Subject: Motion base for our driving and flight cockpits

We build seated simulator cockpits for training centres and arcades. We need a three-axis motion platform (heave, pitch and roll) to go under them, about 100 a year.

The load is 300 kg including the rider, centred over the middle of the platform and about 500 mm above its top. Under that load we want at least 150 mm of heave, 9 degrees of pitch each way and 11 degrees of roll each way. It should heave at 400 mm/s and 4 m/s², and pitch or roll at 40 degrees/s and 100 degrees/s². Sessions follow one another all day.

Our cockpits stand on a flat deck of 900 x 1,600 mm, which we clamp to the platform ourselves. Riders step on from the floor, so the top may be no higher than 650 mm when parked. The footprint must stay within 1,350 x 2,250 mm and the mass under 220 kg. Sites are dry and indoors (IP20), with one 230 V, 10 A single-phase socket. We may not drill the floor, and floors are seldom level.

There must be an emergency stop on the base, and no single fault in its circuit may defeat it. When it is pressed, or the mains fails, the rider must come down gently. Keep at least 120 mm between the moving frame's edge and the base in every position, so that an arm can't be crushed. Greasing must be possible with the cockpit in place.

The maker will be a sheet-metal and machining shop that welds its own frames. It has no moulds or casting patterns for a run of this size, and its tumbling barrel doesn't take large panels.

## Design

**1. What the load asks of each leg**

Three driven legs are the fewest that give three axes. I place two at the front, at x ±396 and y -441, and one at the rear, at y 535. With 160 mm of stroke, pitch is asin(160/976) = 9.4 degrees and roll asin(160/792) = 11.7 degrees each way from mid height.

The rear leg works hardest. With about 55 kg of moving frame and rod parts it carries 355 x 9.81 x 441/976 = 1.57 kN at rest. At full rearward tilt the load's centre, 546 mm above the ball joints, shifts back and adds 0.27 kN, which makes 1.84 kN. Heave at 4 m/s² raises that to 2.6 kN, and pitch acceleration to about 3 kN (estimate). Tilting at 100 degrees/s² also pushes the load sideways with 300 x 0.546 x 1.745, about 285 N. I let one leg take all of it.

**2. Stopping surge, sway and yaw**

Motor cranks with ball-ended rods would give the stroke, but they leave surge, sway and yaw free and need a second linkage. A central sliding post would need a guide and a universal joint of its own. Instead each leg is a foot hinge, a slide and a ball joint. The three hinge planes meet on one upright line, at y -45, so the legs themselves hold the frame. The price is side load on the rods.

**3. Getting 160 mm of stroke under a low deck**

A motor in line under the screw needs its 102 mm, a 35 mm shaft and about 27 mm of screw end and nut below the bearings. The belt housing needs 68 mm there. In line, the top would stand at about 680 mm, over the limit. Folded back beside the barrel, the motor leaves it at 584 mm.

**4. Motor, belt and screw**

Each leg has a 750 W servo motor, 2.39 N m rated and 7.17 N m peak, and a 20 x 10 ball screw.

- Driven 1:1, it gives 2π x 0.87 x 2.39/0.010 = 1.3 kN, less than the rear leg's load at rest. Pulleys of 22 and 32 teeth raise that to 1.9 kN rated and 5.7 kN peak.
- 400 mm/s needs 2,400 rpm of the screw and 3,490 rpm of the motor, which allows 5,000.
- Pitching at 40 degrees/s about the middle moves the rear leg at 535 x 0.698 = 373 mm/s.
- The 25 mm belt pulls 7.17/0.0175 = 410 N at the peak.

Two angular contact bearings, back to back, take the thrust against the belt housing.

**5. Guiding the rod under side load**

At full stroke the ball stands 255 mm above the middle of the rod's bush, and the piston's guide band 107 mm below it. The bush takes 285 x 362/107 = 1.0 kN, or 0.9 MPa on 35 x 30 mm. The band takes 0.7 kN. Two acetal keys in the barrel's keyways stop the nut turning. Polyurethane bumpers lie 8 mm beyond the rated stroke at each end.

**6. Joints at foot and top**

A 20 mm 42CrMo4 trunnion runs through the housing into two UCP204 pillow blocks. One block carries half the leg load and, from the side load, another 285 x 631/124 = 1.5 kN. That 3 kN, 20 mm out from the housing, bends the trunnion with 60 N m, or 76 MPa.

At the top, a rod end sits on a pin held from one side. A clevis would bend the pin less, but its outer ear would need the frame's pads to reach further out. The single-sided pin sees 3,000 x 34 = 102 N m at the bracket, 67 MPa on 25 mm. Trebled for its sharp shoulder that is 200 MPa, about half the fatigue strength of quenched and tempered 42CrMo4, so the second ear isn't needed. With one leg parked, the ball tilts up to 14.7 degrees of its 17. Upper bumpers of 5 mm would allow 175 mm of stroke, but if a switch failed and the other two legs ran on to them, the ball would need about 17.2. The upper bumpers are therefore 20 mm thick, and the upper switches sit 15 mm lower. Such a bumper has 734 mm² and fills the 1,076 mm² between rod and barrel once it has given 20 x (1 - 734/1,076) = 6.4 mm. The lower one gives 5 mm before the piston meets the bearing block. With both squeezed that far, the ball tilts 16.8 degrees. That leaves 160 mm of stroke, and pitch, which needs the most, takes 976 x sin 9 = 153 mm of it.

**7. Two tube frames**

All 37 tubes are 50 x 30 x 2 mm S235, to stay light and keep to one stock size. The top frame is 1,000 x 1,800 mm with flush pads, so the deck lies flat. If three ribs spread the front cross tube's share, 2.8 kN in heave, over its 937 mm, it bends with about 390 N m, or 100 MPa. The vent hole in its underside, at mid span, raises that locally almost threefold, over S235's 235 MPa. It must move towards the tube's end, and the welds' fatigue has to be worked out.

In the base, each leg stands on a 10 mm pad with a levelling foot of its own, 62 mm from the leg. Four corner feet stand at x ±545 and y ±830. In roll, lean and acceleration tip the machine with about 0.7 kN m; its loaded weight resists with 4.9 kN x 0.545 m = 2.7 kN m. It needs no anchors.

**8. A cover that fits a welded frame**

The base cover is eight bent panels of 1.5 mm steel. Each end is welded to its two corners; the sides come off singly. Seams of 2 mm and 5.5 mm holes for 4.2 mm screws take up the frame's scatter. The well between the legs carries the drives and their switchgear on one flat tray.

**9. Power, stopping and heat**

Lifting at full speed takes about 1.9 kW, or 13.8 A at a power factor of 0.6, for 0.40 s of each 1.00 s. That is 8.7 A rms.

The stop button has two contacts. Through a safety relay they take both channels of safe torque off from the drives and drop the contactor. The drives then short the motor windings, and the frame settles on its bumpers. In unending full heave the rear leg returns 1,570 N x 0.160 m = 251 J a cycle. After losses about 190 W reaches its 400 W resistor, which stands in the fans' draught.

**10. Cables**

Motor, encoder and switch cables drop through each leg's opening, run under the well's floor and rise behind their drive. A clamp on the housing's end holds them, 132 mm from the hinge. Only an earth strap reaches the moving frame.

**Making 100 a year**

- Tubes: sawn, most of them drilled in a jig, welded, powder coated. Closed tubes need vent holes.
- Pads: laser-cut 10 mm plate, tapped and tumbled.
- Large panels: laser-cut, most of them bent. They are too large to tumble, so their blanks are brushed, which breaks the edges by 0.3 mm.
- Housing, bearing block, head and ball bracket: milled from block.
- Barrel: extruded profile, so grooves, keyways and screw cores need no milling; then faced, bored and honed. The profile needs a die, whose price and least order have to be asked of the extruder.
- Rod, piston, pins and spacers: turned. The rod is ground and hard chromed.
- Bought: motors, drives, screws, bearings, belts, pulleys, rod ends, switchgear, fans and feet.

**Assembly and service**

1. Weld and coat the frames and the cover's ends.
2. With the base frame upside down, fit bottom plate and feet; turn it over and fit the resistors.
3. Build each leg on the bench, tension its belt, and bolt it to its pad.
4. Lower the well over the legs; fit the wired tray.
5. Push on the cover's ends and sides; fit the control panel.
6. Lower the top frame onto the ball brackets, bolt it, and fit the skirts.

With a leg parked, its piston's grease nipple stands behind a plugged port in the barrel, above the base's rim. On site, the legs' feet are set through the well's openings and the corner feet with the side panels off.

**Check against the brief**

The model that follows doesn't have the ball screws' brakes, the softer lower bumpers, the rods' bellows, the controller board's cover and the barrels' grease nipple called for below, and the front cross tube's vent hole is still at mid span. It can't be released until all of this is put right.

- Payload 300 kg: to be tested. By the sums the legs carry it, but the rear one has only 3% in hand at full rearward tilt (1.84 of 1.9 kN), before the friction of seal and guides, which has to be worked out. The welded frames are to be load tested.
- Heave, pitch, roll: met; 160 mm, 9.4 and 11.7 degrees. 153 mm of stroke covers all three.
- Speeds and accelerations: not fully shown, even one axis at a time. At 400 mm/s the rear motor gives about 720 of its 750 W, but 720 x 13.81/9.81 = 1,010 W while still gaining speed at 4 m/s². That is 2.8 N m at 3,490 rpm, and more to spin up rotor and screw, to be checked against the motor's torque curve.
- All-day running: to be tested for motor heat and wear, once the life of ball screws and thrust bearings is worked out from their load ratings.
- Deck 900 x 1,600 mm: met. There are no fixing holes; it is clamped to the tubes.
- Height and footprint: met as drawn; 584 mm, and 1,207 x 2,007 mm over the screw heads. The height is to be checked again with the ball screws' brakes in.
- Mass: met by estimate, 180 to 197 kg before brakes and bellows; to be weighed with them.
- 10 A socket: to be tested; 8.7 A rms by estimate, before the 24 V supply's share.
- IP20: to be tested; the well has no lid, so it rests on the bought units' own cases. Missed at the controller board, which has no case and needs a cover.
- No anchors, uneven floors: met; over three times the tipping moment in roll, and seven levelling feet with 13 mm each to let out. Whether that is enough for the sites has to be asked.
- Emergency stop: two channels from the button to the drives; to be tested with faults.
- Gentle lowering: to be tested with belts and motor leads whole; I expect under 50 mm/s. Missed for a leg whose belt or motor lead has broken, since nothing holds it. Each ball screw needs a centrifugal brake, which acts without power and keeps such a fall close to the working speed of 400 mm/s. Stopping from there in the lower bumper's 5 mm takes 0.4²/(2 x 0.005) = 16 m/s², which isn't gentle, so that bumper must give more, within the ball's 17 degrees of tilt and the 120 mm gap. The brake's torque and the landing have to be tested, and brake and bumper may take some of the 66 mm left under the height limit.
- 120 mm gap: met at the frame's edge; about 175 mm at the skirt's lowest corner within the rated stroke, 155 mm with the legs on their bumpers, and about 140 mm with those squeezed. Missed at the rods: at a parked leg the rod end's lock nut comes within 13 mm of the cylinder head, which is a finger trap without a guard. A bellows round each rod must close it off, fixed far enough down the barrel to fold; its room beside the earth strap has to be worked out.
- Greasing in place: met for the ball nuts and pillow blocks. The thrust bearings are sealed and greased for life, since surplus from a port would drop on the belt. The barrels' bores and keyways get grease at assembly, and later through their plugged ports, with an M10x1 nipple in place of the plug. The nipple must come with the machine and isn't in the model yet; whether the grease reaches both keyways has to be tested.

design.py (build123d, millimetres) builds the pieces and their assembly, and ends with product, the parts list, where each made piece names the folder of its shop programs. Its other words: bodies: what moves as one, the first standing still; joins: how the copies of a body hold; joints: a tree, each at 0 in the pose drawn; stops: copies that meet at the end of a range; loops: pins that close a linkage; couples: gears, screws, belts and cables; cables: drawn only; order: each copy with the way it comes from, and how far; show: about six seconds of the product at work; carries: the load of its use; yearly: how many are made in a year; spec: the ratings, loads, sizes and flows of such a product; drives: what moves each axis; tools: tool points with their payload. Part 1 of 4:

FILE: design.py
"""Three-axis motion simulator platform: a tube frame on three fold-back electric cylinders.

Each leg is a foot hinge, a ball screw slide and a ball joint. The three hinge planes meet on
one upright line, which leaves the frame heave, pitch and roll.
"""

import math

from build123d import *


# Sheet and tube
SHEET, BEND_R = 1.5, 1.5
EDGE_BREAK = 0.3  # on the cut edges of panels that are too large to tumble, which are brushed; clinch holes stay square
TUBE_W, TUBE_H = 30, 50
TUBE_WALL, TUBE_R = 2, 3
PLATE = 10  # welded pads
VENT_D = 4  # lets the air out of closed tubes in welding and in the oven
MITRE = 22.5
TAPPING_D, TAPPING_PILOT, TAPPING_CLEAR = 4.2, 3.35, 5.5  # the covers' screws; the sheet's holes take up a weldment's scatter
CLEAR = {3: 3.4, 4: 4.5, 5: 5.5, 6: 6.6, 8: 9, 10: 11}  # clearance holes, ISO 273 medium
PITCH = {3: 0.5, 4: 0.7, 5: 0.8, 6: 1, 8: 1.25, 10: 1.5, 12: 1.75, 16: 2}
TAN_MITRE, ROOT2 = math.tan(math.radians(MITRE)), math.sqrt(2)
TUBE_INSET = SHEET + TUBE_W / 2  # shell and skirts lie flat on the tubes

# Legs: place of the foot hinge, and the heading of the motor, which points to where the hinge planes meet
HUB_Y, FRONT_LEG_X, REAR_LEG_Y = -45, 396, 535
FRONT_LEG_Y = HUB_Y - FRONT_LEG_X
LEGS = {"left": (-FRONT_LEG_X, FRONT_LEG_Y, 45), "right": (FRONT_LEG_X, FRONT_LEG_Y, 135), "rear": (0, REAR_LEG_Y, 270)}
PIVOT_Z = 75
BALL_Z, STROKE, OVERTRAVEL = 538, 160, 8  # the rated stroke lies inside the switches, with the overtravel to a bumper at each end
TRAVEL = STROKE + 2 * OVERTRAVEL

# Base shell
BASE = (1200, 2000, 110)  # width, length, corner cut
SHELL_Z = 20  # on levelling feet
BAND, SLOPE = 88, 88
SHELL_SEAM = 2  # between the two welded ends and the side panels; it takes up the frame's scatter
RIM_Z = SHELL_Z + BAND + SLOPE
SLOPE_LENGTH = SLOPE * ROOT2
SETBACK = (BEND_R + SHEET) * TAN_MITRE  # from a 45 degree bend's tangent to its sharp outer corner
BAND_SCREW_Z, BAND_SCREW_PITCH = 43, 310
END_BAND_SCREWS = [(k - 1.5) * BAND_SCREW_PITCH for k in range(4)]
SIDE_BAND_SCREWS = [(k - 2.5) * BAND_SCREW_PITCH for k in range(6)]
FAN_X, FAN, FAN_DEPTH, FAN_SCREWS = 309, 120, 25, 105
GRILLE_HOLE, GRILLE_RINGS = 4, [(15, 8), (25, 16), (35, 24), (45, 32), (55, 40)]  # radius, holes

# Base frame
BASE_FRAME = (*BASE[:2], BASE[2] + 4)  # the corner tubes stand back from the shell's corners
FRAME_TOP = 78
FRAME_Z = FRAME_TOP - TUBE_H / 2
BAY = 310  # between the two cross tubes that carry a foot pad
BASE_CROSS_Y = [FRONT_LEG_Y - BAY / 2, FRONT_LEG_Y + BAY / 2, (FRONT_LEG_Y + REAR_LEG_Y) / 2, REAR_LEG_Y - BAY / 2, REAR_LEG_Y + BAY / 2]
FOOT_PAD_W, PAD_FOOT_OUT = 190, 62  # a leg's foot is set from above, through the leg's opening in the well
FOOT_TAB, CORNER_FOOT = (70, 70), (545, 830)  # a corner foot is set from above, with the side panel off
FOOT_THREAD = 12
CABLE_WAY_D, GROMMET_D = 25, 28
BELLY_T, BELLY_INSET, FOOT_WAY = 1, 4, 24  # the sheet that closes the base from below
BELLY_Z = FRAME_TOP - TUBE_H - BELLY_T
BELLY_CROSS_X, BELLY_END_X = (-540, 540), (-300, 300)
RESISTOR, RESISTOR_EARS = (60, 240, 30), 255  # on standoffs under the fans, which draw air over them through slots in the bottom plate
RESISTORS = [(350, -920), (350, -850), (-350, -850)]  # of the left, right and rear legs
RESISTOR_SCREWS = [(x + s * RESISTOR_EARS / 2, y) for x, y in RESISTORS for s in (-1, 1)]
BELLY_SLOT, BELLY_SLOTS = (6, 50), 13
EARTH_BAR, EARTH_BAR_X, EARTH_PITCH = (100, 30), -160, 25  # under the panel's opening
EARTH_BAR_HOLES = [((k - 1.5) * EARTH_PITCH, 0) for k in range(4)]

# Pillow blocks, UCP204
PILLOW_BORE, PILLOW_HEIGHT, PILLOW_BOLTS, PILLOW_FOOT = 20, 33.3, 95, (127, 38, 14)
PILLOW_Y, PILLOW_RING = 62, (-12.7, 18.3)  # middle of the block; faces of the inner ring from there
PAD_TOP = PIVOT_Z - PILLOW_HEIGHT
PILLOW_HOLES = [(sx * PILLOW_BOLTS / 2, sy * PILLOW_Y) for sx in (-1, 1) for sy in (-1, 1)]

# Well
WELL = (920, 1632, 100)
WELL_TOP, WELL_LEDGE = RIM_Z - SHEET, 15  # the rim lies on ledges folded out from the walls
CORNER_RELIEF = 2
WELL_BEND_R = 3  # its long bends are made over a wider die
OPENING_W, OPENINGS = 210, {"left": (-105, 141), "right": (-105, 141), "rear": (-85, 152)}  # outboard and inboard of the leg
NOTCH_H = 58  # in the side walls, over the outer pillow blocks
WELL_SCREWS = [(sx * 440, y) for y in BASE_CROSS_Y for sx in (-1, 1)]
WALL_GROMMETS, WALL_GROMMET_Z = (-87, 150), 146
AIR_SLOT, AIR_SLOT_PITCH, AIR_SLOTS = (8, 70), 16, 6

# Control panel, sunk into the front slope; x across and y up the slope, from its middle
PANEL_OPENING, PANEL, PANEL_SINK = (448, 104), (444, 100), 10
RECESS_WINDOW = (410, 84)
PANEL_SCREWS = [(sx * 215, sy * 41) for sx in (-1, 1) for sy in (-1, 1)]
DEVICE_PITCH = 59.5
INLET_X, BREAKER_X, USB_X, START_X, LAMP_X, STOP_X = DEVICE_X = [k * DEVICE_PITCH for k in (-3, -1.5, 0, 1, 2, 3)]
BUTTON_HOLE, USB_HOLE = 22.3, 24  # IEC 60947-5-1 and D-size cut-outs
INLET_BODY, INLET_Y = (27, 47), -3
INLET_SCREWS = [(INLET_X + sx * 20, 0) for sx in (-1, 1)]
USB_SCREWS = [(USB_X - 9.5, 12), (USB_X + 9.5, -12)]
BREAKER_NOSE, BREAKER_DEPTH = (72, 45), 46  # four modules, DIN 43880
STRAP_W, STRAP_SPAN, STRAP_EAR = 35, 75, 18  # the strap is as wide as a mounting rail
STRAP_HOLES = [(sx * 50, sy * 10) for sx in (-1, 1) for sy in (-1, 1)]
PANEL_STUD, SHELL_STUD = (-148, -32), (-115, 92)  # earth studs behind the panel and, by x and z, inside the front band
LABEL, LABEL_T, LABEL_Y, LABEL_RIVETS, RIVET_HOLE = (46, 18), 1, 37.5, 38, 2.1

# Tray and what stands on it, in the product's x and y
TRAY, TRAY_T, TRAY_Y = (450, 430), 2, -595
TRAY_LIFT, BOARD_LIFT = 8, 10  # clinch standoffs
STANDOFF_D = {3: 4.2, 4: 7.1}
CLINCH_HOLE = 5.4
TRAY_Z = FRAME_TOP + TRAY_LIFT
DECK_Z = TRAY_Z + TRAY_T
TRAY_SCREWS = [(sx * 183, y) for sx in (-1, 1) for y in (-470, -795)] + [(x, BASE_CROSS_Y[0]) for x in (-33, 105)]
DRIVE, DRIVE_X, DRIVE_Y, DRIVE_EARS = (47, 140, 150), [0, 70, 140], -520, 160
EAR_T = 3  # mounting ears of the bought units
DUCT_W, DUCT_H, DUCT_WALL, DUCT_SLOT, DUCT_PITCH = 25, 30, 1.5, (6, 18), 12.5
SIDE_DUCT_X, SIDE_DUCT_L, REAR_DUCT_Y = 211.5, 425, -395
REAR_DUCT_L = 2 * SIDE_DUCT_X - DUCT_W - 1
SIDE_DUCT_SCREWS, REAR_DUCT_SCREWS = 300, 350
SUPPLY, SUPPLY_AT, SUPPLY_EARS = (68, 100, 72), (15, -662), 86
RAIL_W, RAIL_H, RAIL_L, RAIL_SCREWS = 35, 7.5, 120, 100  # top hat rail, EN 60715
DEVICE_RAIL, RAIL_DEVICE_W = (-95, -672), 38  # filter, contactor and safety relay, side by side
BLOCK_RAIL, BLOCK_X = (-45, -758), (WALL_GROMMETS[0], -4)  # the mains block and the 24 V block
RAILS = [DEVICE_RAIL, BLOCK_RAIL]
BOARD, BOARD_T, BOARD_AT = (115, 90), 1.6, (132, -664)
BOARD_HOLES = [(sx * (BOARD[0] / 2 - 5), sy * (BOARD[1] / 2 - 5)) for sx in (-1, 1) for sy in (-1, 1)]
BOARD_HOLE_D = 3.2
BOARD_PLUGS = {"safety": (-38, -39), "supply": (-15, -39), "lamp": (7, -39), "left fan": (22, -39), "right fan": (37, -39),
               "USB": (49, 10), "CAN": (30, 39), "RS485": (-5, 39)}
# Lamp and fans share one plug and one pin-out. The supply and the relay's contact each have a series of their own, so that their leads fit nowhere else
PLUG_SERIES = {**dict.fromkeys(BOARD_PLUGS, "XH"), "supply": "Micro-Fit", "safety": "MCV"}
PLUG_PITCH = {"XH": 2.5, "Micro-Fit": 3, "MCV": 3.5}  # JST XH, Molex Micro-Fit 3.0, Phoenix MCV 1,5
TRAY_STUDS = [(-183, -715), (-42, -480)]  # earth for the tray and for the drives
PAD_EARTH_AT, TOP_EARTH_IN = (22, 80), 10  # earth screws in the rear foot pad and the rear joint pad
SCREW_PLACES = {  # M4 clinch nuts in the tray
    "drive": [(x, DRIVE_Y + s * DRIVE_EARS / 2) for x in DRIVE_X for s in (-1, 1)],
    "supply": [(SUPPLY_AT[0] + s * SUPPLY_EARS / 2, SUPPLY_AT[1]) for s in (-1, 1)],
    "duct": [(sx * SIDE_DUCT_X, TRAY_Y + s * SIDE_DUCT_SCREWS / 2) for sx in (-1, 1) for s in (-1, 1)] + [(s * REAR_DUCT_SCREWS / 2, REAR_DUCT_Y) for s in (-1, 1)],
    "rail": [(x + s * RAIL_SCREWS / 2, y) for x, y in RAILS for s in (-1, 1)],
}
DRIVE_WAYS = [(x, REAR_DUCT_Y) for x in DRIVE_X]  # through floor, tray and duct

# Top frame
TOP = (1000, 1800, 112)
TOP_Z, SKIRT_H, SKIRT_SCREW_DROP = 584, 98, 20
TOP_TUBE_Z = TOP_Z - TUBE_H / 2
SKIRT_LIP = 12  # folded in along the lower edge
END_SKIRT_SCREWS = [k * 184 for k in range(-2, 3)]
SIDE_SKIRT_SCREWS = [k * 250 for k in range(-3, 4)]
SHORT_CROSS_Y, FRONT_CROSS_Y, REAR_CROSS_Y = -510, -205, 410
MIDDLE_RIB_X, REAR_RIB_X = [-280, 0, 280], [-350, -95, 95, 350]
JOINT_PAD, REAR_PAD_L = 160, 142
OUTER_BRACE_OUT = 112  # from a front leg to the middle of the brace outboard of it
BRACE_HOLE_D, BRACE_HOLE_IN = 6, 112  # through the inner brace, inboard of a front leg
INNER_X, INNER_Y = TOP[0] / 2 - SHEET - TUBE_W, TOP[1] / 2 - SHEET - TUBE_W
BRACKET_HOLES = [(x, sy * 37) for x in (46, 66, 86) for sy in (-1, 1)]  # inboard of the rod, and across

# Ball joint, about the ball's centre, x inboard
BALL_D, BALL_W, BALL_BORE, RACE = 35.5, 25, 20, (42, 16)  # rod end ISO 12240-4, series G, size 20
EYE_D, EYE_W, SHANK_D, SHANK_THREAD, SHANK_END = 64, 20, 24, -40, -94
BRACKET_X, BRACKET_BOSS_X, BRACKET_END_X = 34, 74, 98
BRACKET_W, BRACKET_FLANGE, BRACKET_R, BRACKET_FILLET = 96, 12, 22, 8.5
BRACKET_TOP = TOP_Z - PLATE - BALL_Z
PIN_SEAT, PIN_SEAT_L, PIN_NECK, PIN_COLLAR = 25, 34, 25, 35
PIN_COLLAR_L, PIN_FLATS, BALL_SPACER_T = 12, 30, 5
PIN_THREAD, PIN_WAY, PIN_THREAD_L = 16, 17, (30, 31)

# Electric cylinder, about the foot hinge: x toward the motor, y along the hinge, z up
CENTRES = 79.6  # a 295-5M belt on pulleys of 22 and 32 teeth
HOUSING_W, HOUSING_X, HOUSING_Z, HOUSING_R = 84, (-42, 126), (-18, 55), 2
CASE_X, CASE_W, CASE_TAPER_X, CASE_TOP, CASE_R = (-35, 104), (58, 50), (30, 40), 41, 10.5  # the belt's room, wider round the screw's pulley
STEP_X, LIP_X, MOTOR_PLATE, MOTOR_PLATE_T = 38, 121, (80, HOUSING_W), 10
PLATE_SEAT_Z = HOUSING_Z[1] - MOTOR_PLATE_T
JACK_Z, JACK_THREAD_L = PLATE_SEAT_Z + 3.5, 12  # a screw through the housing's lip draws the motor plate away from the barrel
HUB_WAY, MOTOR_THREAD_L = 33, 12
PORT_D, PORT_PITCH, BELT_PORT = 10, 1, (42, 21)  # plugged ports; through the belt's, at x and z, a gauge presses on its free run
COVER_T, COVER_THREAD_L = 3, 11
COVER_HOLES = [(x, sy * 36) for x in (-32, 42, 116) for sy in (-1, 1)]
TRUNNION_SCREWS, SPACER_D = [(0, s * (HOUSING_W + CASE_W[0]) / 4) for s in (-1, 1)], 27
MOTOR, MOTOR_L, MOTOR_FLANGE = 80, 102, 9  # the 750 W size
MOTOR_SEAMS, MOTOR_CAP = (66, 82), (4, 1.5)  # end shield and encoder cover; height of the cover's top, and of the step across it
SPIGOT_D, SPIGOT_H, MOTOR_PCD, SHAFT_D, SHAFT_L = 70, 3, 90, 19, 35  # 80 mm servo flange
MOTOR_HOLES = [(sx * MOTOR_PCD / 2 / ROOT2, sy * MOTOR_PCD / 2 / ROOT2) for sx in (-1, 1) for sy in (-1, 1)]
SPIGOT_RECESS = SPIGOT_H + 0.3
MOTOR_TEETH, SCREW_TEETH, BELT_PITCH, BELT_W, BELT_BACK = 22, 32, 5, 25, 1.7
PULLEY_Z, PULLEY_FLANGE, PULLEY_RECESS = (11.5, 39.5), (39, 1), (24, 8)  # the end screws' heads are sunk, to clear the trunnion
END_WASHER, END_WASHER_Z = (23, 3), PULLEY_Z[0] + PULLEY_RECESS[1]
BARREL, BARREL_R, BORE = 63, 3, 50
BLOCK_TOP, BARREL_TOP, HEAD_TOP = 80, 371, 397
TIE_SQUARE = 46.5  # ISO 15552, size 50
TIE_HOLES = [(sx * TIE_SQUARE / 2, sy * TIE_SQUARE / 2) for sx in (-1, 1) for sy in (-1, 1)]
TIE_THREAD_L, COUNTERBORE, COUNTERBORE_DEPTH = 20, 11, 6.5
GROOVE_Y, GROOVE_MOUTH, GROOVE_W, GROOVE_LIP, GROOVE_DEPTH = 11, 3, 5, 1, 4.3
BARREL_SEAT = 51  # bored at each end
REGISTER_D, BLOCK_REGISTER, HEAD_REGISTER = BARREL_SEAT - 0.1, 3, 10
HEAD_BOTTOM = BARREL_TOP - HEAD_REGISTER
THRUST, THRUST_Z, THRUST_WAY = (15, 35, 11), 47, 29  # a matched pair of 7202 B, back to back
THRUST_SHIM = (25, 0.5)  # DIN 988, picked so that the tie screws nip the outer rings by 0.02 to 0.05
PILOT_SEAT, PILOT_Z = 44, THRUST_Z + 0.2  # the bearing block's pilot in the housing
SCREW_D, LEAD, SEAT_D, SEAT_TOP, TIP_D, TIP_Z = 20, 10, 12, 41, 12, 345
TIP_BUSH = (21.7, 12)
LOWER_BUMPER, UPPER_BUMPER = (44, 26, 15), (48, 37, 20)  # polyurethane, 90 Shore A; the upper one ends the travel before a ball joint runs out of tilt
BUMPER_Z, BUMPER_ROOM = 73, 47  # the lower one stands in a recess, with room to bulge
NUT_D, NUT_L, NOSE_D, NOSE_L, NOSE_PITCH = 38, 46, 35, 15, 1.5
NOSE_UNDERCUT = (32, 6)  # inside the piston it is a closed ring that leads grease to the nut's port, however the nut stands
NUT_Z = BUMPER_Z + LOWER_BUMPER[2]
NUT_SHOULDER_Z = NUT_Z + NUT_L
PISTON_Z, PISTON_TOP = NUT_Z, HEAD_BOTTOM - UPPER_BUMPER[2] - TRAVEL
PISTON_D, PISTON_FLATS = 49, (46, 120, 146)  # across the flats, and their ends
RING_SEAT, RING_W, RING_Z = 47, 20, PISTON_Z + 3
RING_GAP_TURN = 45  # the band's ends lie clear of the keyways and ports
MAGNET, MAGNET_Z = (48.6, 43, 5), 152
KEY_W, KEY_L, KEY_FLOOR, KEY_TOP, KEYWAY_W, KEYWAY_TOP = 8, 38, 21, 28.5, 8.4, 29  # two opposite keys take the nut's torque
KEY_Z = (RING_Z + RING_W + MAGNET_Z) / 2
ROD_D, ROD_BORE, ROD_TOP, ROD_THREAD_L, ROD_FLATS = 35, 22, 410, 45, (32, 10)
ROD_Z = NUT_SHOULDER_Z + NOSE_L
BUSH_D, BUSH_L, WIPER_D, WIPER_H, HEAD_WAY = 39, 30, 45, 5, 36
ROD_PLAY = 0.1  # before plating, which takes half of it
GREASE_D, GREASE_Z, NIPPLE = 3, 138, (6, 4.5)  # the piston's nipple stands behind the barrel's port when the leg is parked
BREATHER_Z = 335  # just under the upper bumper
SWITCH_L, SWITCH_IN = 26, 2  # a switch feels the magnet 5 each way: from 1 past the rated stroke until the bumper is squeezed
SWITCHES = [(s * GROOVE_Y, MAGNET_Z + MAGNET[2] / 2 + at) for s, at in ((1, SWITCH_IN), (-1, TRAVEL - SWITCH_IN))]
CLAMP, CLAMP_Z, CLAMP_SCREW_Y, CLAMP_THREAD_L = (12, 82, 10), 22, 35.5, 10  # holds the leg's cables to the housing's end
POWER_D, ENCODER_D, SWITCH_LEAD_D = 8, 6, 2.4
MOTOR_PLUGS, PLUG_OUT = {"power": (-14, 68), "encoder": (14, 86)}, 47  # y, and z of the cable's outlet over the flange; its x
CABLE_X, SWITCH_LEAD_Y = HOUSING_X[1] + 6, (24, 28.5)
RUNNING, SLIP, LEAD_IN = 0.05, 0.02, 0.5  # fits come off the shaft

BOTTOM = (Align.CENTER, Align.CENTER, Align.MIN)


# ---------------------------------------------------------------- sketches and shared features


def outline(plane, points):
    with BuildSketch(plane) as sketch:
        Polygon(*points, align=None)
    return sketch.sketch


def discs(plane, d, places=((0, 0),)):
    with BuildSketch(plane) as sketch:
        with Locations(*places):
            Circle(d / 2)
    return sketch.sketch


def oblongs(plane, size, r=0, places=((0, 0),)):
    with BuildSketch(plane) as sketch:
        with Locations(*places):
            RectangleRounded(*size, r) if r else Rectangle(*size)
    return sketch.sketch


def slots(plane, length, width, places=((0, 0),), angle=0):
    with BuildSketch(plane) as sketch:
        with Locations(*places):
            SlotOverall(length, width, rotation=angle)
    return sketch.sketch


def hexagon(plane, across_flats):
    with BuildSketch(plane) as sketch:
        RegularPolygon(across_flats / 2, 6, major_radius=False)
    return sketch.sketch


def level(z):
    return Plane.XY.offset(z)


def half_section(points):
    """The half section of a round piece, from (diameter, z) corners."""
    return outline(Plane.XZ, [(d / 2, z) for d, z in points])


def cut(sketch, depth, both=False):
    extrude(sketch, depth, both=both, mode=Mode.SUBTRACT)


def tapped(plane, d, thread, places):
    """Blind tapped holes into the face that the plane lies on, drilled three pitches deeper."""
    cut(discs(plane, d, places), -thread)
    cut(discs(plane, d - PITCH[d], places), -thread - 3 * PITCH[d])


def octagon(size, inset=0):
    w, l, c = size[0] / 2 - inset, size[1] / 2 - inset, size[2] - inset * (2 - ROOT2)
    return [(c - w, -l), (w - c, -l), (w, c - l), (w, l - c), (w - c, l), (c - w, l), (-w, l - c), (-w, c - l)]


def sides(size, inset=0, z=0):
    """Place and length of an octagon's sides, from the front round to the right: x along the side, y inward."""
    corners = [Vector(*p, z) for p in octagon(size, inset)]
    return [(Location((a + b) / 2, (0, 0, 45 * k)), (b - a).length) for k, (a, b) in enumerate(zip(corners, corners[1:] + corners[:1]))]


END, CORNER, SIDE = 0, 1, 2


def around(size, kind, inset=0, z=0):
    """The places of the two ends, four corners or two sides of an octagon."""
    return [place for place, _ in sides(size, inset, z)[kind::2 if kind == CORNER else 4]]


def leg_place(name, z=0):
    x, y, heading = LEGS[name]
    return Location((x, y, z), (0, 0, heading))


TAB_X = BASE[0] / 2 - SHEET - TUBE_W - FOOT_TAB[0] / 2
TAB_FOOT = (CORNER_FOOT[0] - TAB_X, 0)
TABS = [Location((sx * TAB_X, sy * CORNER_FOOT[1], 0), (0, 0, 90 - 90 * sx)) for sx in (1, -1) for sy in (-1, 1)]
FEET = [place * Pos(*TAB_FOOT) for place in TABS] + [leg_place(name) * Pos(-PAD_FOOT_OUT, 0) for name in LEGS]


def turned(points, heading):
    return [tuple(Vector(*p).rotate(Axis.Z, heading))[:2] for p in points]


def flange(root, spans, angle, points, radius=BEND_R):
    """Bends a wall off a sheet's edge and gives the wall's plane. The root's x runs along the bend and its y out of the sheet."""
    centre = SHEET + radius if angle > 0 else -radius
    axis = Axis(root.from_local_coords((0, 0, centre)), root.x_dir * math.copysign(1, angle))
    for x0, x1 in spans:
        revolve(outline(Plane(root.origin, root.x_dir, -root.y_dir), [(x0, 0), (x1, 0), (x1, SHEET), (x0, SHEET)]), axis, abs(angle))
    wall = Plane(root.location * Pos(0, 0, centre) * Rot(angle, 0, 0) * Pos(0, 0, -centre))
    extrude(outline(wall, points), SHEET, dir=wall.z_dir)
    return wall


def cut_edges(panel, thickness=SHEET):
    """The edges that the laser leaves on both faces of a panel, without the short ones at its bends."""
    def across(edge):
        return edge.geom_type == GeomType.LINE and math.isclose(edge.length, thickness, abs_tol=0.001)

    return ShapeList(edge for face in panel.faces() if any(map(across, face.edges())) for edge in face.edges() if edge.length > 4 * thickness)


def break_edges(edges, size, seams=()):
    """A size of 0 leaves the blank as it is cut. The seams cross a rim, and their chamfer stops short of its bend."""
    if size:
        chamfer([edge for edge in edges if edge not in seams], size)
        for edge in seams:
            root, tip = sorted((edge @ 0, edge @ 1), key=lambda end: end.Y)
            cut(outline(Plane(root, (0, 0, 1), tip - root).offset(size), [(size, 0), (0, size), (-size, 0), (0, -size)]), edge.length)


def edge_of(plane, x, y, heading=0):
    return Plane(plane.location * Pos(x, y) * Rot(0, 0, heading))


def mirrored(right_half):
    """A whole outline from its right half, given from the root outward."""
    return right_half + [(-x, y) for x, y in reversed(right_half)]


def plain_wall(half, height):
    return mirrored([(half, 0), (half, height)])


# ---------------------------------------------------------------- tube frames

BRACE_OFFSET = (JOINT_PAD + TUBE_W) / 2 * ROOT2  # in y, from a front leg's hinge plane to the middle of the brace beside it
OUTER_BRACE_SUM = FRONT_LEG_Y - FRONT_LEG_X - OUTER_BRACE_OUT * ROOT2  # x + y along the left outer brace
BRACE_END_Y = FRONT_CROSS_Y - TUBE_W / 2
INNER_BRACE_X = (OUTER_BRACE_SUM + TUBE_W / ROOT2 - HUB_Y + BRACE_OFFSET) / 2
BRACES = {  # the ends of the left ones
    "outer": ((-INNER_X, OUTER_BRACE_SUM + INNER_X), (OUTER_BRACE_SUM + INNER_Y, -INNER_Y)),
    "inner": ((INNER_BRACE_X, INNER_BRACE_X + HUB_Y - BRACE_OFFSET), (BRACE_END_Y - HUB_Y + BRACE_OFFSET, BRACE_END_Y)),
    "short": ((-INNER_X, HUB_Y + BRACE_OFFSET - INNER_X), (BRACE_END_Y - HUB_Y - BRACE_OFFSET, BRACE_END_Y)),
}
MIDDLE_RIB_Y = (FRONT_CROSS_Y + TUBE_W / 2, REAR_CROSS_Y - TUBE_W / 2)
REAR_RIB_Y = (REAR_CROSS_Y + TUBE_W / 2, INNER_Y)


def perimeter(size, kind, screws=(), z=0, more=()):
    return sides(size, TUBE_INSET)[kind][1], MITRE, -MITRE, [((x, -TUBE_W / 2, z), (0, 1, 0), TAPPING_PILOT) for x in screws] + list(more)


def pilots(row, side):
    """Holes for tapping screws in a tube's top (1) or underside (-1)."""
    return [((x, 0, side * TUBE_H / 2), (0, 0, -side), TAPPING_PILOT) for x in row]


VENT_BELOW = ((0, 0, -TUBE_H / 2), (0, 0, 1), VENT_D)
BRACE_HOLE_X = BRACE_HOLE_IN - (sum(sum(BRACES["inner"], ())) / 2 + FRONT_LEG_X - FRONT_LEG_Y) / ROOT2  # from the brace's middle
TUBES = {  # length on the centre line, the two mitres, and holes through one wall: mouth, direction, diameter
    "base_end_tube": perimeter(BASE_FRAME, END, END_BAND_SCREWS, BAND_SCREW_Z - FRAME_Z, pilots(BELLY_END_X, -1)),
    "base_side_tube": perimeter(BASE_FRAME, SIDE, SIDE_BAND_SCREWS, BAND_SCREW_Z - FRAME_Z),
    "base_corner_tube": perimeter(BASE_FRAME, CORNER),
    "base_cross_tube": (BASE[0] - 2 * TUBE_INSET - TUBE_W, 0, 0,
                        pilots([x for x, _ in WELL_SCREWS[:2]], 1) + pilots(BELLY_CROSS_X, -1)
                        + [((DRIVE_X[2], s * TUBE_W / 2, 0), (0, -s, 0), CABLE_WAY_D) for s in (-1, 1)]),
    "top_end_tube": perimeter(TOP, END, END_SKIRT_SCREWS, TUBE_H / 2 - SKIRT_SCREW_DROP),
    "top_side_tube": perimeter(TOP, SIDE, SIDE_SKIRT_SCREWS, TUBE_H / 2 - SKIRT_SCREW_DROP),
    "top_corner_tube": perimeter(TOP, CORNER),
    "top_cross_tube": (2 * INNER_X, 0, 0, [VENT_BELOW]),
    "short_cross_tube": (2 * (HUB_Y - BRACE_OFFSET - TUBE_W / ROOT2 - SHORT_CROSS_Y), 45, -45, [VENT_BELOW]),
    "middle_rib": (MIDDLE_RIB_Y[1] - MIDDLE_RIB_Y[0], 0, 0, [VENT_BELOW]),
    "rear_rib": (REAR_RIB_Y[1] - REAR_RIB_Y[0], 0, 0, [VENT_BELOW]),
    "outer_brace": (math.dist(*BRACES["outer"]), -45, 45, [VENT_BELOW]),
    "inner_brace": (math.dist(*BRACES["inner"]), 0, -45, [((BRACE_HOLE_X, 0, s * TUBE_H / 2), (0, 0, -s), BRACE_HOLE_D) for s in (-1, 1)]),
    "short_brace": (math.dist(*BRACES["short"]), 45, -45, [VENT_BELOW]),
}


def frame_tube(name):
    length, start, end, holes = TUBES[name]
    with BuildPart() as part:
        with BuildSketch(Plane.YZ):
            RectangleRounded(TUBE_W, TUBE_H, TUBE_R)
            RectangleRounded(TUBE_W - 2 * TUBE_WALL, TUBE_H - 2 * TUBE_WALL, TUBE_R - TUBE_WALL, mode=Mode.SUBTRACT)
        extrude(amount=length / 2 + TUBE_W, both=True)
        split(bisect_by=Plane((-length / 2, 0, 0), z_dir=Vector(1, 0, 0).rotate(Axis.Z, -start)))
        split(bisect_by=Plane((length / 2, 0, 0), z_dir=Vector(-1, 0, 0).rotate(Axis.Z, -end)))
        for mouth, way, d in holes:
            cut(discs(Plane(mouth, z_dir=way), d), TUBE_WALL + 1)
    return part.part


def make_base_end_tube():
    return frame_tube("base_end_tube")


def make_base_side_tube():
    return frame_tube("base_side_tube")


def make_base_corner_tube():
    return frame_tube("base_corner_tube")


def make_base_cross_tube():
    return frame_tube("base_cross_tube")


def make_top_end_tube():
    return frame_tube("top_end_tube")


def make_top_side_tube():
    return frame_tube("top_side_tube")


def make_top_corner_tube():
    return frame_tube("top_corner_tube")


def make_top_cross_tube():
    return frame_tube("top_cross_tube")


def make_short_cross_tube():
    return frame_tube("short_cross_tube")


def make_middle_rib():
    return frame_tube("middle_rib")


def make_rear_rib():
    return frame_tube("rear_rib")


def make_outer_brace():
    return frame_tube("outer_brace")


def make_inner_brace():
    return frame_tube("inner_brace")


def make_short_brace():
    return frame_tube("short_brace")


def foot_pad(heading, earth=None):
    return (FOOT_PAD_W, BAY - TUBE_W), {10: turned(PILLOW_HOLES, heading), FOOT_THREAD: turned([(-PAD_FOOT_OUT, 0)], heading), **({5: [earth]} if earth else {})}


REAR_PAD_OUT = REAR_RIB_Y[0] + REAR_PAD_L - REAR_LEG_Y
PADS = {  # size, and tapped holes by thread
    "front_foot_pad": foot_pad(LEGS["left"][2]),
    "rear_foot_pad": foot_pad(LEGS["rear"][2], PAD_EARTH_AT),
    "foot_tab": (FOOT_TAB, {FOOT_THREAD: [TAB_FOOT]}),
    "earth_bar": (EARTH_BAR, {5: EARTH_BAR_HOLES}),
    "front_joint_pad": ((JOINT_PAD, JOINT_PAD), {8: [(x - JOINT_PAD / 2, y) for x, y in BRACKET_HOLES]}),
    "rear_joint_pad": ((REAR_PAD_L, JOINT_PAD), {8: [(x + REAR_PAD_OUT - REAR_PAD_L / 2, y) for x, y in BRACKET_HOLES], 5: [(TOP_EARTH_IN - REAR_PAD_L / 2, 0)]}),
}


def pad(name):
    size, threads = PADS[name]
    with BuildPart() as part:
        extrude(oblongs(Plane.XY, size), PLATE)
        for d, places in threads.items():
            cut(discs(Plane.XY, d, places), PLATE)
    return part.part


def make_front_foot_pad():
    return pad("front_foot_pad")


def make_rear_foot_pad():
    return pad("rear_foot_pad")


def make_foot_tab():
    return pad("foot_tab")


def make_earth_bar():
    return pad("earth_bar")


def make_front_joint_pad():
    return pad("front_joint_pad")


def make_rear_joint_pad():
    return pad("rear_joint_pad")


# ---------------------------------------------------------------- shell, well and skirts

BAND_PLANE = Plane((0, 0, SHELL_Z), (-1, 0, 0), (0, 1, 0))  # a shell panel's outer face; the metal lies inward
SLOPE_FLAT = SLOPE_LENGTH - 2 * SETBACK


def shell_panel(kind, edge_break, screws=(), front=False):
    """Band, slope and rim in one strip. An end and its two corners meet at their inner edges, and are welded and ground; the sides come off singly."""
    half = sides(BASE)[kind][1] / 2 - (SHELL_SEAM if kind == SIDE else 0)
    lower = half - (SETBACK + SHEET) / ROOT2 * TAN_MITRE
    upper = half - (SLOPE + SETBACK) * TAN_MITRE
    end_rim = (BASE[1] - WELL[1]) / 2 - SLOPE - SETBACK
    side_rim = (BASE[0] - WELL[0]) / 2 - SLOPE - SETBACK
    corner_rim = (sum(octagon(BASE)[3]) - sum(octagon(WELL)[3])) / ROOT2 - SLOPE - SETBACK
    shift = end_rim - side_rim
    seam = WELL[0] / 2 - WELL[2]
    rim_edge = {
        END: [(seam, end_rim)],
        CORNER: [((WELL[2] - shift) / ROOT2, corner_rim)],
        SIDE: [(WELL[1] / 2 - WELL[2] + shift - SHELL_SEAM * (2 + ROOT2) / 2, end_rim - SHELL_SEAM * (2 + ROOT2) / 2), (WELL[1] / 2 - WELL[2], side_rim)],
    }[kind]
    with BuildPart() as part:
        extrude(outline(BAND_PLANE, plain_wall(lower, BAND - SETBACK)), SHEET, dir=BAND_PLANE.z_dir)
        slope = flange(edge_of(BAND_PLANE, 0, BAND - SETBACK), [(-lower, lower)], 45, mirrored([(lower, 0), (upper, SLOPE_FLAT)]))
        flange(edge_of(slope, 0, SLOPE_FLAT), [(-upper, upper)], 45, mirrored([(upper, 0), *rim_edge]))
        if screws:
            cut(discs(BAND_PLANE, TAPPING_CLEAR, [(x, BAND_SCREW_Z - SHELL_Z) for x in screws]), SHEET)
        if front:
            with BuildSketch(edge_of(slope, 0, SLOPE_FLAT / 2)):
                RectangleRounded(*PANEL_OPENING, 1)
                with Locations((-FAN_X, 0), (FAN_X, 0)):
                    with GridLocations(FAN_SCREWS, FAN_SCREWS, 2, 2):
                        Circle(CLEAR[4] / 2)
                    for radius, count in GRILLE_RINGS:
                        with PolarLocations(radius, count):
                            Circle(GRILLE_HOLE / 2)
            extrude(amount=SHEET, mode=Mode.SUBTRACT)
        edges = cut_edges(part)
        break_edges(edges, edge_break, edges.filter_by(Axis.Y, tolerance=1) if kind == CORNER else ())
    return part.part


def make_front_shell(edge_break=EDGE_BREAK):
    return shell_panel(END, edge_break, END_BAND_SCREWS, front=True)


def make_rear_shell(edge_break=EDGE_BREAK):
    return shell_panel(END, edge_break, END_BAND_SCREWS)


def make_side_shell(edge_break=EDGE_BREAK):
    return shell_panel(SIDE, edge_break, SIDE_BAND_SCREWS)


def make_corner_shell(edge_break=EDGE_BREAK):
    return shell_panel(CORNER, edge_break)


def make_well(edge_break=EDGE_BREAK):
    """The floor between the cylinders, with its eight walls folded up. A side's ledge is left out over the outer pillow block, where a driver reaches its bolt."""
    height = WELL_TOP - FRAME_TOP - 2 * (SHEET + WELL_BEND_R)
    reach = WELL[0] / 2 - WELL_BEND_R - FRONT_LEG_X
    notch = (FRONT_LEG_Y + OPENINGS["left"][0] * ROOT2 + reach, FRONT_LEG_Y + OPENING_W / ROOT2 - reach)
    with BuildPart() as part:
        with BuildSketch():
            Polygon(*octagon(WELL, WELL_BEND_R), align=None)
            with Locations(*octagon(WELL, WELL_BEND_R)):
                Circle(CORNER_RELIEF, mode=Mode.SUBTRACT)
            for name, (outboard, inboard) in OPENINGS.items():
                with Locations(leg_place(name) * Pos((outboard + inboard) / 2, 0)):
                    RectangleRounded(inboard - outboard, OPENING_W, 3, mode=Mode.SUBTRACT)
        extrude(amount=SHEET)
        inboard_of_walls = cut_edges(part).filter_by(lambda edge: abs(edge.center().X) < FRONT_LEG_X + reach - SHEET)
        break_edges([edge for edge in inboard_of_walls if any((edge.center() - leg_place(name).position).length < OPENING_W for name in LEGS)], edge_break)
        for d, places in ((TAPPING_CLEAR, WELL_SCREWS), (STANDOFF_D[4], TRAY_SCREWS), (CABLE_WAY_D, DRIVE_WAYS)):
            cut(discs(Plane.XY, d, places), SHEET)
        for k, (place, length) in enumerate(sides(WELL, WELL_BEND_R)):
            root, half = Plane(place * Rot(0, 0, 180)), length / 2 - CORNER_RELIEF
            ear = CORNER_RELIEF + WELL_BEND_R * TAN_MITRE - 0.2
            spans, points = [(-half, half)], mirrored([(half, 0), (half + ear, ear), (half + ear, height + (WELL_BEND_R + 1 if k % 2 == CORNER else 0))])
            if k % 4 == SIDE:
                a, b = sorted(y * root.x_dir.Y for y in notch)
                spans, points = [(-half, a), (b, half)], points + [(a, 0), (a, NOTCH_H), (b, NOTCH_H), (b, 0)]
            wall = flange(root, spans, 90, points, WELL_BEND_R)
            for a, b in spans if k % 2 != CORNER else ():
                flange(edge_of(wall, (a + b) / 2, height), [((a - b) / 2, (b - a) / 2)], -90, plain_wall((b - a) / 2, WELL_LEDGE), WELL_BEND_R)
            if k == END:
                cut(discs(wall, CABLE_WAY_D, [(x * root.x_dir.X, WALL_GROMMET_Z - FRAME_TOP - SHEET - WELL_BEND_R) for x in WALL_GROMMETS]), SHEET)
                row = [(s * (FAN_X - AIR_SLOT_PITCH * (n - 1.5)), height / 2) for s in (-1, 1) for n in range(AIR_SLOTS)]
                cut(slots(wall, AIR_SLOT[1], AIR_SLOT[0], row, 90), SHEET)
        on_walls = cut_edges(part).filter_by_position(Axis.Z, NOTCH_H / 2, WELL_TOP)
        break_edges([edge for edge in on_walls if edge.length > NOTCH_H + SHEET and edge.bounding_box().size.Z < AIR_SLOT[1]], edge_break)
    return part.part


BELLY_SCREWS = [(x, y) for y in BASE_CROSS_Y for x in BELLY_CROSS_X] + [(x, s * (BASE[1] / 2 - TUBE_INSET)) for s in (-1, 1) for x in BELLY_END_X]


def make_bottom_plate(edge_break=EDGE_BREAK):
    with BuildPart() as part:
        extrude(outline(Plane.XY, octagon(BASE_FRAME, BELLY_INSET)), BELLY_T)
        cut(discs(Plane.XY, FOOT_WAY, FEET), BELLY_T)
        cut(discs(Plane.XY, TAPPING_CLEAR, BELLY_SCREWS), BELLY_T)
        rows = [(x + (n - (BELLY_SLOTS - 1) / 2) * AIR_SLOT_PITCH, y) for x, y in RESISTORS for n in range(BELLY_SLOTS)]
        cut(slots(Plane.XY, BELLY_SLOT[1], BELLY_SLOT[0], rows, 90), BELLY_T)
        break_edges(cut_edges(part, BELLY_T), edge_break)
        cut(discs(Plane.XY, STANDOFF_D[4], RESISTOR_SCREWS), BELLY_T)
    return part.part


SKIRT_PLANE = Plane((0, 0, 0), (-1, 0, 0), (0, 1, 0))  # the outer face, with the frame's top at z = 0
SKIRT_SEAM = SHEET * TAN_MITRE + 0.5
SKIRT_FLAT = SKIRT_H - BEND_R - SHEET


def skirt_lip(root, half):
    """Stiffens a skirt's lower edge and takes the cut edge out of reach. Its ends are mitred to clear the next one."""
    flange(root, [(1 - half, half - 1)], 90, mirrored([(half - 1, 0), (half - 1 - SKIRT_LIP * TAN_MITRE, SKIRT_LIP)]))


def make_end_skirt(edge_break=EDGE_BREAK):
    half = sides(TOP)[END][1] / 2 - SKIRT_SEAM
    with BuildPart() as part:
        extrude(oblongs(SKIRT_PLANE, (2 * half, SKIRT_FLAT), 0, [(0, -SKIRT_FLAT / 2)]), SHEET)
        skirt_lip(edge_of(SKIRT_PLANE, 0, -SKIRT_FLAT, 180), half)
        cut(discs(SKIRT_PLANE, TAPPING_CLEAR, [(x, -SKIRT_SCREW_DROP) for x in END_SKIRT_SCREWS]), SHEET)
        break_edges(cut_edges(part), edge_break)
    return part.part


def make_side_skirt(edge_break=EDGE_BREAK):
    """A long side, with a wing round each corner."""
    half = sides(TOP)[SIDE][1] / 2 - SETBACK
    wing = sides(TOP)[CORNER][1] - SETBACK - SKIRT_SEAM
    with BuildPart() as part:
        extrude(oblongs(SKIRT_PLANE, (2 * half, SKIRT_FLAT), 0, [(0, -SKIRT_FLAT / 2)]), SHEET)
        skirt_lip(edge_of(SKIRT_PLANE, 0, -SKIRT_FLAT, 180), half)
        for s in (-1, 1):
            wall = flange(edge_of(SKIRT_PLANE, s * half, -SKIRT_FLAT / 2, -s * 90), [(-SKIRT_FLAT / 2, SKIRT_FLAT / 2)], 45, plain_wall(SKIRT_FLAT / 2, wing))
            skirt_lip(edge_of(wall, s * SKIRT_FLAT / 2, wing / 2, -s * 90), wing / 2)
        cut(discs(SKIRT_PLANE, TAPPING_CLEAR, [(x, -SKIRT_SCREW_DROP) for x in SIDE_SKIRT_SCREWS]), SHEET)
        break_edges(cut_edges(part), edge_break)
    return part.part


# ---------------------------------------------------------------- control panel and tray


def make_panel_recess():
    """A shallow pan behind the opening in the front slope."""
    half_x, half_y = (size / 2 - BEND_R for size in PANEL_OPENING)
    with BuildPart() as part:
        with BuildSketch():
            Rectangle(2 * half_x, 2 * half_y)
            with GridLocations(2 * half_x, 2 * half_y, 2, 2):
                Circle(CORNER_RELIEF, mode=Mode.SUBTRACT)
            RectangleRounded(*RECESS_WINDOW, 3, mode=Mode.SUBTRACT)
            with Locations(*PANEL_SCREWS):
                Circle(CLINCH_HOLE / 2, mode=Mode.SUBTRACT)
        extrude(amount=SHEET)
        for x, y, heading, half in ((0, half_y, 0, half_x), (0, -half_y, 180, half_x), (half_x, 0, -90, half_y), (-half_x, 0, 90, half_y)):
            flange(edge_of(Plane.XY, x, y, heading), [(CORNER_RELIEF - half, half - CORNER_RELIEF)], 90, plain_wall(half - CORNER_RELIEF, PANEL_SINK - BEND_R))
    return part.part


RIVET_PLACES = [(x + s * LABEL_RIVETS / 2, LABEL_Y) for x in DEVICE_X for s in (-1, 1)]
STRAP_SCREWS = [(BREAKER_X + x, y) for x, y in STRAP_HOLES]


def make_control_panel():
    with BuildPart() as part:
        with BuildSketch():
            RectangleRounded(*PANEL, 2)
            with Locations((INLET_X, INLET_Y)):
                RectangleRounded(INLET_BODY[0] + 0.5, INLET_BODY[1] + 0.5, 1, mode=Mode.SUBTRACT)
            with Locations((BREAKER_X, 0)):
                RectangleRounded(BREAKER_NOSE[0] + 0.5, BREAKER_NOSE[1] + 0.5, 0.5, mode=Mode.SUBTRACT)
            for d, places in ((USB_HOLE, [(USB_X, 0)]), (BUTTON_HOLE, [(START_X, 0), (LAMP_X, 0), (STOP_X, 0)]), (CLEAR[4], PANEL_SCREWS),
                              (CLEAR[3], INLET_SCREWS + USB_SCREWS + STRAP_SCREWS), (RIVET_HOLE, RIVET_PLACES)):
                with Locations(*places):
                    Circle(d / 2, mode=Mode.SUBTRACT)
        extrude(amount=SHEET)
    return part.part


def make_breaker_strap():
    """A top hat that holds the breaker against the back of the panel; z = 0 is the face that the breaker sits on."""
    half, span = STRAP_SPAN / 2 - BEND_R, [(-STRAP_W / 2, STRAP_W / 2)]
    leg = BREAKER_DEPTH - SHEET - 2 * BEND_R
    back = level(-SHEET)
    with BuildPart() as part:
        extrude(oblongs(back, (2 * half, STRAP_W)), SHEET)
        for s in (-1, 1):
            wall = flange(edge_of(back, s * half, 0, -s * 90), span, 90, plain_wall(STRAP_W / 2, leg))
            flange(edge_of(wall, 0, leg), span, -90, plain_wall(STRAP_W / 2, STRAP_EAR))
        cut(discs(level(BREAKER_DEPTH), CLEAR[3], STRAP_HOLES), -SHEET)
    return part.part


def make_label_plate():
    with BuildPart() as part:
        extrude(oblongs(Plane.XY, LABEL, 2), LABEL_T)
        cut(discs(Plane.XY, RIVET_HOLE, [(s * LABEL_RIVETS / 2, 0) for s in (-1, 1)]), LABEL_T)
    return part.part


BOARD_SCREWS = [(BOARD_AT[0] + x, BOARD_AT[1] + y) for x, y in BOARD_HOLES]
TRAY_NUTS = [place for places in SCREW_PLACES.values() for place in places]


def make_tray(edge_break=EDGE_BREAK):
    with BuildPart() as part:
        extrude(oblongs(Plane.XY, TRAY, 3), TRAY_T)
        break_edges(cut_edges(part, TRAY_T), edge_break)
        in_product = edge_of(Plane.XY, 0, -TRAY_Y)
        cut(discs(in_product, CLINCH_HOLE, TRAY_NUTS), TRAY_T)
        cut(discs(in_product, 5, TRAY_STUDS), TRAY_T)
        cut(discs(in_product, CLEAR[4], TRAY_SCREWS), TRAY_T)
        cut(discs(in_product, STANDOFF_D[3], BOARD_SCREWS), TRAY_T)
        cut(discs(in_product, CABLE_WAY_D, DRIVE_WAYS), TRAY_T)
    return part.part


def make_controller_board():
    with BuildPart() as part:
        extrude(oblongs(Plane.XY, BOARD), BOARD_T)
        cut(discs(Plane.XY, BOARD_HOLE_D, BOARD_HOLES), BOARD_T)
    return part.part


# ---------------------------------------------------------------- electric cylinder

HOUSING_L, HOUSING_MIDDLE = HOUSING_X[1] - HOUSING_X[0], (sum(HOUSING_X) / 2, 0)
CLAMP_SCREWS = [(s * CLAMP_SCREW_Y, CLAMP_Z) for s in (-1, 1)]
MOTOR_SCREWS = [(CENTRES + x, y) for x, y in MOTOR_HOLES]


def seat(d, z, depth):
    """The half section of a bore with a lead-in at its mouth."""
    way = math.copysign(LEAD_IN, depth)
    return half_section([(0, z), (d + 2 * LEAD_IN, z), (d, z + way), (d, z + depth), (0, z + depth)])


def through_bore(d, length):
    """The half section of a bore about z = 0 with a lead-in at each mouth."""
    upper = [(d, length / 2 - LEAD_IN), (d + 2 * LEAD_IN, length / 2), (0, length / 2)]
    return half_section(upper + [(d, -z) for d, z in reversed(upper)])


def belt_case_corners():
    """The belt's room: (x, y, radius)."""
    wide, narrow = (width / 2 for width in CASE_W)
    upper = [(CASE_X[1], narrow), (CASE_TAPER_X[1], narrow), (CASE_TAPER_X[0], wide), (CASE_X[0], wide)]
    return [(x, y, CASE_R) for x, y in upper + [(x, -y) for x, y in reversed(upper)]]


def make_belt_housing():
    bottom, top = HOUSING_Z
    with BuildPart() as part:
        extrude(oblongs(level(bottom), (HOUSING_L, HOUSING_W), HOUSING_R, [HOUSING_MIDDLE]), top - bottom)
        cut(oblongs(level(PLATE_SEAT_Z), (LIP_X - STEP_X, 2 * HOUSING_W), 0, [((STEP_X + LIP_X) / 2, 0)]), MOTOR_PLATE_T)
        revolve(seat(PILOT_SEAT, top, THRUST_Z - top), Axis.Z, mode=Mode.SUBTRACT)
        with BuildSketch(level(bottom)) as case:
            Polygon(*[p[:2] for p in belt_case_corners()], align=None)
            fillet(case.vertices(), CASE_R)
        extrude(amount=CASE_TOP - bottom, mode=Mode.SUBTRACT)
        ceiling, end = level(CASE_TOP), Plane.YZ.offset(HOUSING_X[1])
        cut(discs(ceiling, THRUST_WAY), THRUST_Z - CASE_TOP)
        cut(discs(ceiling, CLEAR[6], TIE_HOLES), top - CASE_TOP)
        cut(discs(ceiling, COUNTERBORE, TIE_HOLES), COUNTERBORE_DEPTH)
        cut(discs(ceiling, HUB_WAY, [(CENTRES, 0)]), PLATE_SEAT_Z - CASE_TOP)
        tapped(level(PLATE_SEAT_Z), 5, MOTOR_THREAD_L, MOTOR_SCREWS)
        tapped(Plane((0, 0, bottom), (1, 0, 0), (0, 0, -1)), 4, COVER_THREAD_L, COVER_HOLES)
        tapped(end, 4, CLAMP_THREAD_L, CLAMP_SCREWS)
        cut(discs(end, CLEAR[4], [(0, JACK_Z)]), LIP_X - HOUSING_X[1])
        cut(discs(Plane.XZ, PORT_D, [BELT_PORT]), -HOUSING_W)
        cut(discs(level(bottom), 6, TRUNNION_SCREWS), -bottom)
        revolve(through_bore(PILLOW_BORE, HOUSING_W).moved(Rot(90, 0, 0)), Axis.Y, mode=Mode.SUBTRACT)
    return part.part


def make_belt_cover():
    with BuildPart() as part:
        extrude(oblongs(Plane.XY, (HOUSING_L, HOUSING_W), HOUSING_R, [HOUSING_MIDDLE]), COVER_T)
        cut(discs(Plane.XY, CLEAR[4], COVER_HOLES), COVER_T)
    return part.part


CLAMP_HEAD = (7.6, 4)  # counterbores

CLAMP_SEAT, CLAMP_MOUTH = 0.95, 0.8  # of a cable's diameter


def make_cable_clamp():
    """Each cable snaps in through a narrow mouth, and its seat squeezes the sheath."""
    depth, width, height = CLAMP
    bottom, face = level(CLAMP_Z - height / 2), Plane.YZ.offset(HOUSING_X[1] + depth)
    seats = [(POWER_D, MOTOR_PLUGS["power"][0]), (ENCODER_D, MOTOR_PLUGS["encoder"][0])] + [(SWITCH_LEAD_D, y) for y in SWITCH_LEAD_Y]
    with BuildPart() as part:
        extrude(oblongs(bottom, (depth, width), 1, [(HOUSING_X[1] + depth / 2, 0)]), height)
        for d, y in seats:
            cut(discs(bottom, CLAMP_SEAT * d, [(CABLE_X, y)]), height)
            cut(oblongs(bottom, (depth, CLAMP_MOUTH * d), 0, [(CABLE_X + depth / 2, y)]), height)
        cut(discs(face, CLEAR[4], CLAMP_SCREWS), -depth)
        cut(discs(face, CLAMP_HEAD[0], CLAMP_SCREWS), -CLAMP_HEAD[1])
    return part.part


TRUNNION_D, TRUNNION_END = PILLOW_BORE - SLIP, PILLOW_Y + PILLOW_RING[1] + 1
SPACER = (SPACER_D, PILLOW_BORE + 0.5, PILLOW_Y + PILLOW_RING[0] - HOUSING_W / 2)


def make_trunnion():
    """One ground shaft through both walls of the housing and both UC204 inserts."""
    half = [(TRUNNION_D, TRUNNION_END - 1), (TRUNNION_D - 2, TRUNNION_END), (0, TRUNNION_END)]
    with BuildPart() as part:
        revolve(half_section(half + [(d, -z) for d, z in reversed(half)]), Axis.Z)
    return part.part


def make_trunnion_spacer():
    return ring(*SPACER)


def make_motor_plate():
    """Takes the spigot of an 80 mm servo flange. The motor's screws pass through it, and their clearance lets both slide to tension the belt."""
    with BuildPart() as part:
        extrude(oblongs(Plane.XY, MOTOR_PLATE, HOUSING_R), MOTOR_PLATE_T)
        revolve(seat(SPIGOT_D, MOTOR_PLATE_T, -SPIGOT_RECESS), Axis.Z, mode=Mode.SUBTRACT)
        cut(discs(Plane.XY, HUB_WAY), MOTOR_PLATE_T)
        cut(discs(Plane.XY, CLEAR[6], MOTOR_HOLES), MOTOR_PLATE_T)
        tapped(Plane.YZ.offset(MOTOR_PLATE[0] / 2), 4, JACK_THREAD_L, [(0, JACK_Z - PLATE_SEAT_Z)])
    return part.part


def make_end_washer():
    with BuildPart() as part:
        extrude(discs(Plane.XY, END_WASHER[0]), END_WASHER[1])
        cut(discs(Plane.XY, CLEAR[5]), END_WASHER[1])
    return part.part


def spigot(d, z, height):
    """The half section of a spigot with a lead-in at its end."""
    way = math.copysign(LEAD_IN, height)
    return half_section([(0, z), (d, z), (d, z + height - way), (d - 2 * LEAD_IN, z + height), (0, z + height)])


PILOT_D, THRUST_SEAT_L = PILOT_SEAT - RUNNING, THRUST_Z + 2 * THRUST[2] + THRUST_SHIM[1] - PILOT_Z


def make_bearing_block():
    bottom, top = HOUSING_Z[1], BLOCK_TOP + BLOCK_REGISTER
    with BuildPart() as part:
        extrude(oblongs(level(bottom), (BARREL, BARREL), BARREL_R), BLOCK_TOP - bottom)
        revolve(spigot(REGISTER_D, BLOCK_TOP, BLOCK_REGISTER), Axis.Z)
        revolve(spigot(PILOT_D, bottom, PILOT_Z - bottom), Axis.Z)
        revolve(seat(THRUST[1], PILOT_Z, THRUST_SEAT_L), Axis.Z, mode=Mode.SUBTRACT)
        cut(discs(level(bottom), THRUST_WAY), top - bottom)
        cut(discs(level(BUMPER_Z), BUMPER_ROOM), top - BUMPER_Z)
        cut(discs(level(bottom), CLEAR[6], TIE_HOLES), BLOCK_TOP - bottom)
    return part.part


def barrel_section(bore=BORE):
    """The extruded profile: two switch grooves in each face, a screw port in each corner, and two keyways in the bore."""
    face = BARREL / 2
    with BuildSketch() as sketch:
        RectangleRounded(BARREL, BARREL, BARREL_R)
        with PolarLocations(0, 4):
            with Locations((face - GROOVE_LIP / 2, GROOVE_Y), (face - GROOVE_LIP / 2, -GROOVE_Y)):
                Rectangle(GROOVE_LIP, GROOVE_MOUTH, mode=Mode.SUBTRACT)
                with Locations((-GROOVE_DEPTH / 2, 0)):
                    RectangleRounded(GROOVE_DEPTH - GROOVE_LIP, GROOVE_W, 0.5, mode=Mode.SUBTRACT)
        Circle(bore / 2, mode=Mode.SUBTRACT)
        RectangleRounded(2 * KEYWAY_TOP, KEYWAY_W, 0.4, mode=Mode.SUBTRACT)
        with Locations(*TIE_HOLES):
            Circle((6 - PITCH[6]) / 2, mode=Mode.SUBTRACT)
    return sketch.sketch


def barrel_mouth(z, way, register):
    """The seat of a register, with a lead-in for it and a ramp for the piston's ring."""
    depth = register + 0.5
    return [(BARREL_SEAT + 2 * LEAD_IN, z), (BARREL_SEAT, z + way * LEAD_IN), (BARREL_SEAT, z + way * depth), (BORE - 1, z + way * (depth + 3))]


BARREL_MOUTHS = [barrel_mouth(BARREL_TOP, -1, HEAD_REGISTER), barrel_mouth(BLOCK_TOP, 1, BLOCK_REGISTER)]


def make_barrel():
    """The bore is honed to size. It and the keyways get the ball screw's lithium grease at assembly."""
    section = barrel_section().moved(Pos(0, 0, BLOCK_TOP))
    with BuildPart() as part:
        extrude(section, BARREL_TOP - BLOCK_TOP)
        for mouth in BARREL_MOUTHS:
            revolve(half_section([(0, mouth[0][1]), *mouth, (0, mouth[-1][1])]), Axis.Z, mode=Mode.SUBTRACT)
        cut(discs(level(BLOCK_TOP), 6, TIE_HOLES), TIE_THREAD_L)
        cut(discs(level(BARREL_TOP), 6, TIE_HOLES), -TIE_THREAD_L)
        cut(discs(Plane.XZ, PORT_D, [(0, GREASE_Z)]), -BARREL / 2)
        cut(discs(Plane.XZ, 6, [(0, BREATHER_Z)]), -BARREL / 2)
    return part.part


def make_cylinder_head():
    with BuildPart() as part:
        extrude(oblongs(level(BARREL_TOP), (BARREL, BARREL), BARREL_R), HEAD_TOP - BARREL_TOP)
        revolve(spigot(REGISTER_D, BARREL_TOP, -HEAD_REGISTER), Axis.Z)
        revolve(seat(BUSH_D, HEAD_BOTTOM, BUSH_L), Axis.Z, mode=Mode.SUBTRACT)
        revolve(seat(WIPER_D, HEAD_TOP, -WIPER_H), Axis.Z, mode=Mode.SUBTRACT)
        cut(discs(level(HEAD_BOTTOM), HEAD_WAY), HEAD_TOP - HEAD_BOTTOM)
        cut(discs(level(BARREL_TOP), CLEAR[6], TIE_HOLES), HEAD_TOP - BARREL_TOP)
        cut(discs(level(HEAD_TOP), COUNTERBORE, TIE_HOLES), -COUNTERBORE_DEPTH)
    return part.part


TIP_BUSH_SECTION = ([(TIP_BUSH[0], 0), (TIP_BUSH[0], TIP_BUSH[1] - 1), (TIP_BUSH[0] - 2, TIP_BUSH[1])], [(TIP_D, 0), (TIP_D, TIP_BUSH[1])])


def sleeve(outside, inside):
    with BuildPart() as part:
        revolve(half_section(outside + inside[::-1]), Axis.Z)
    return part.part


def ring(outside, inside, height):
    return sleeve([(outside, 0), (outside, height)], [(inside, 0), (inside, height)])


def make_tip_bush():
    return sleeve(*TIP_BUSH_SECTION)


def make_lower_bumper():
    return ring(*LOWER_BUMPER)
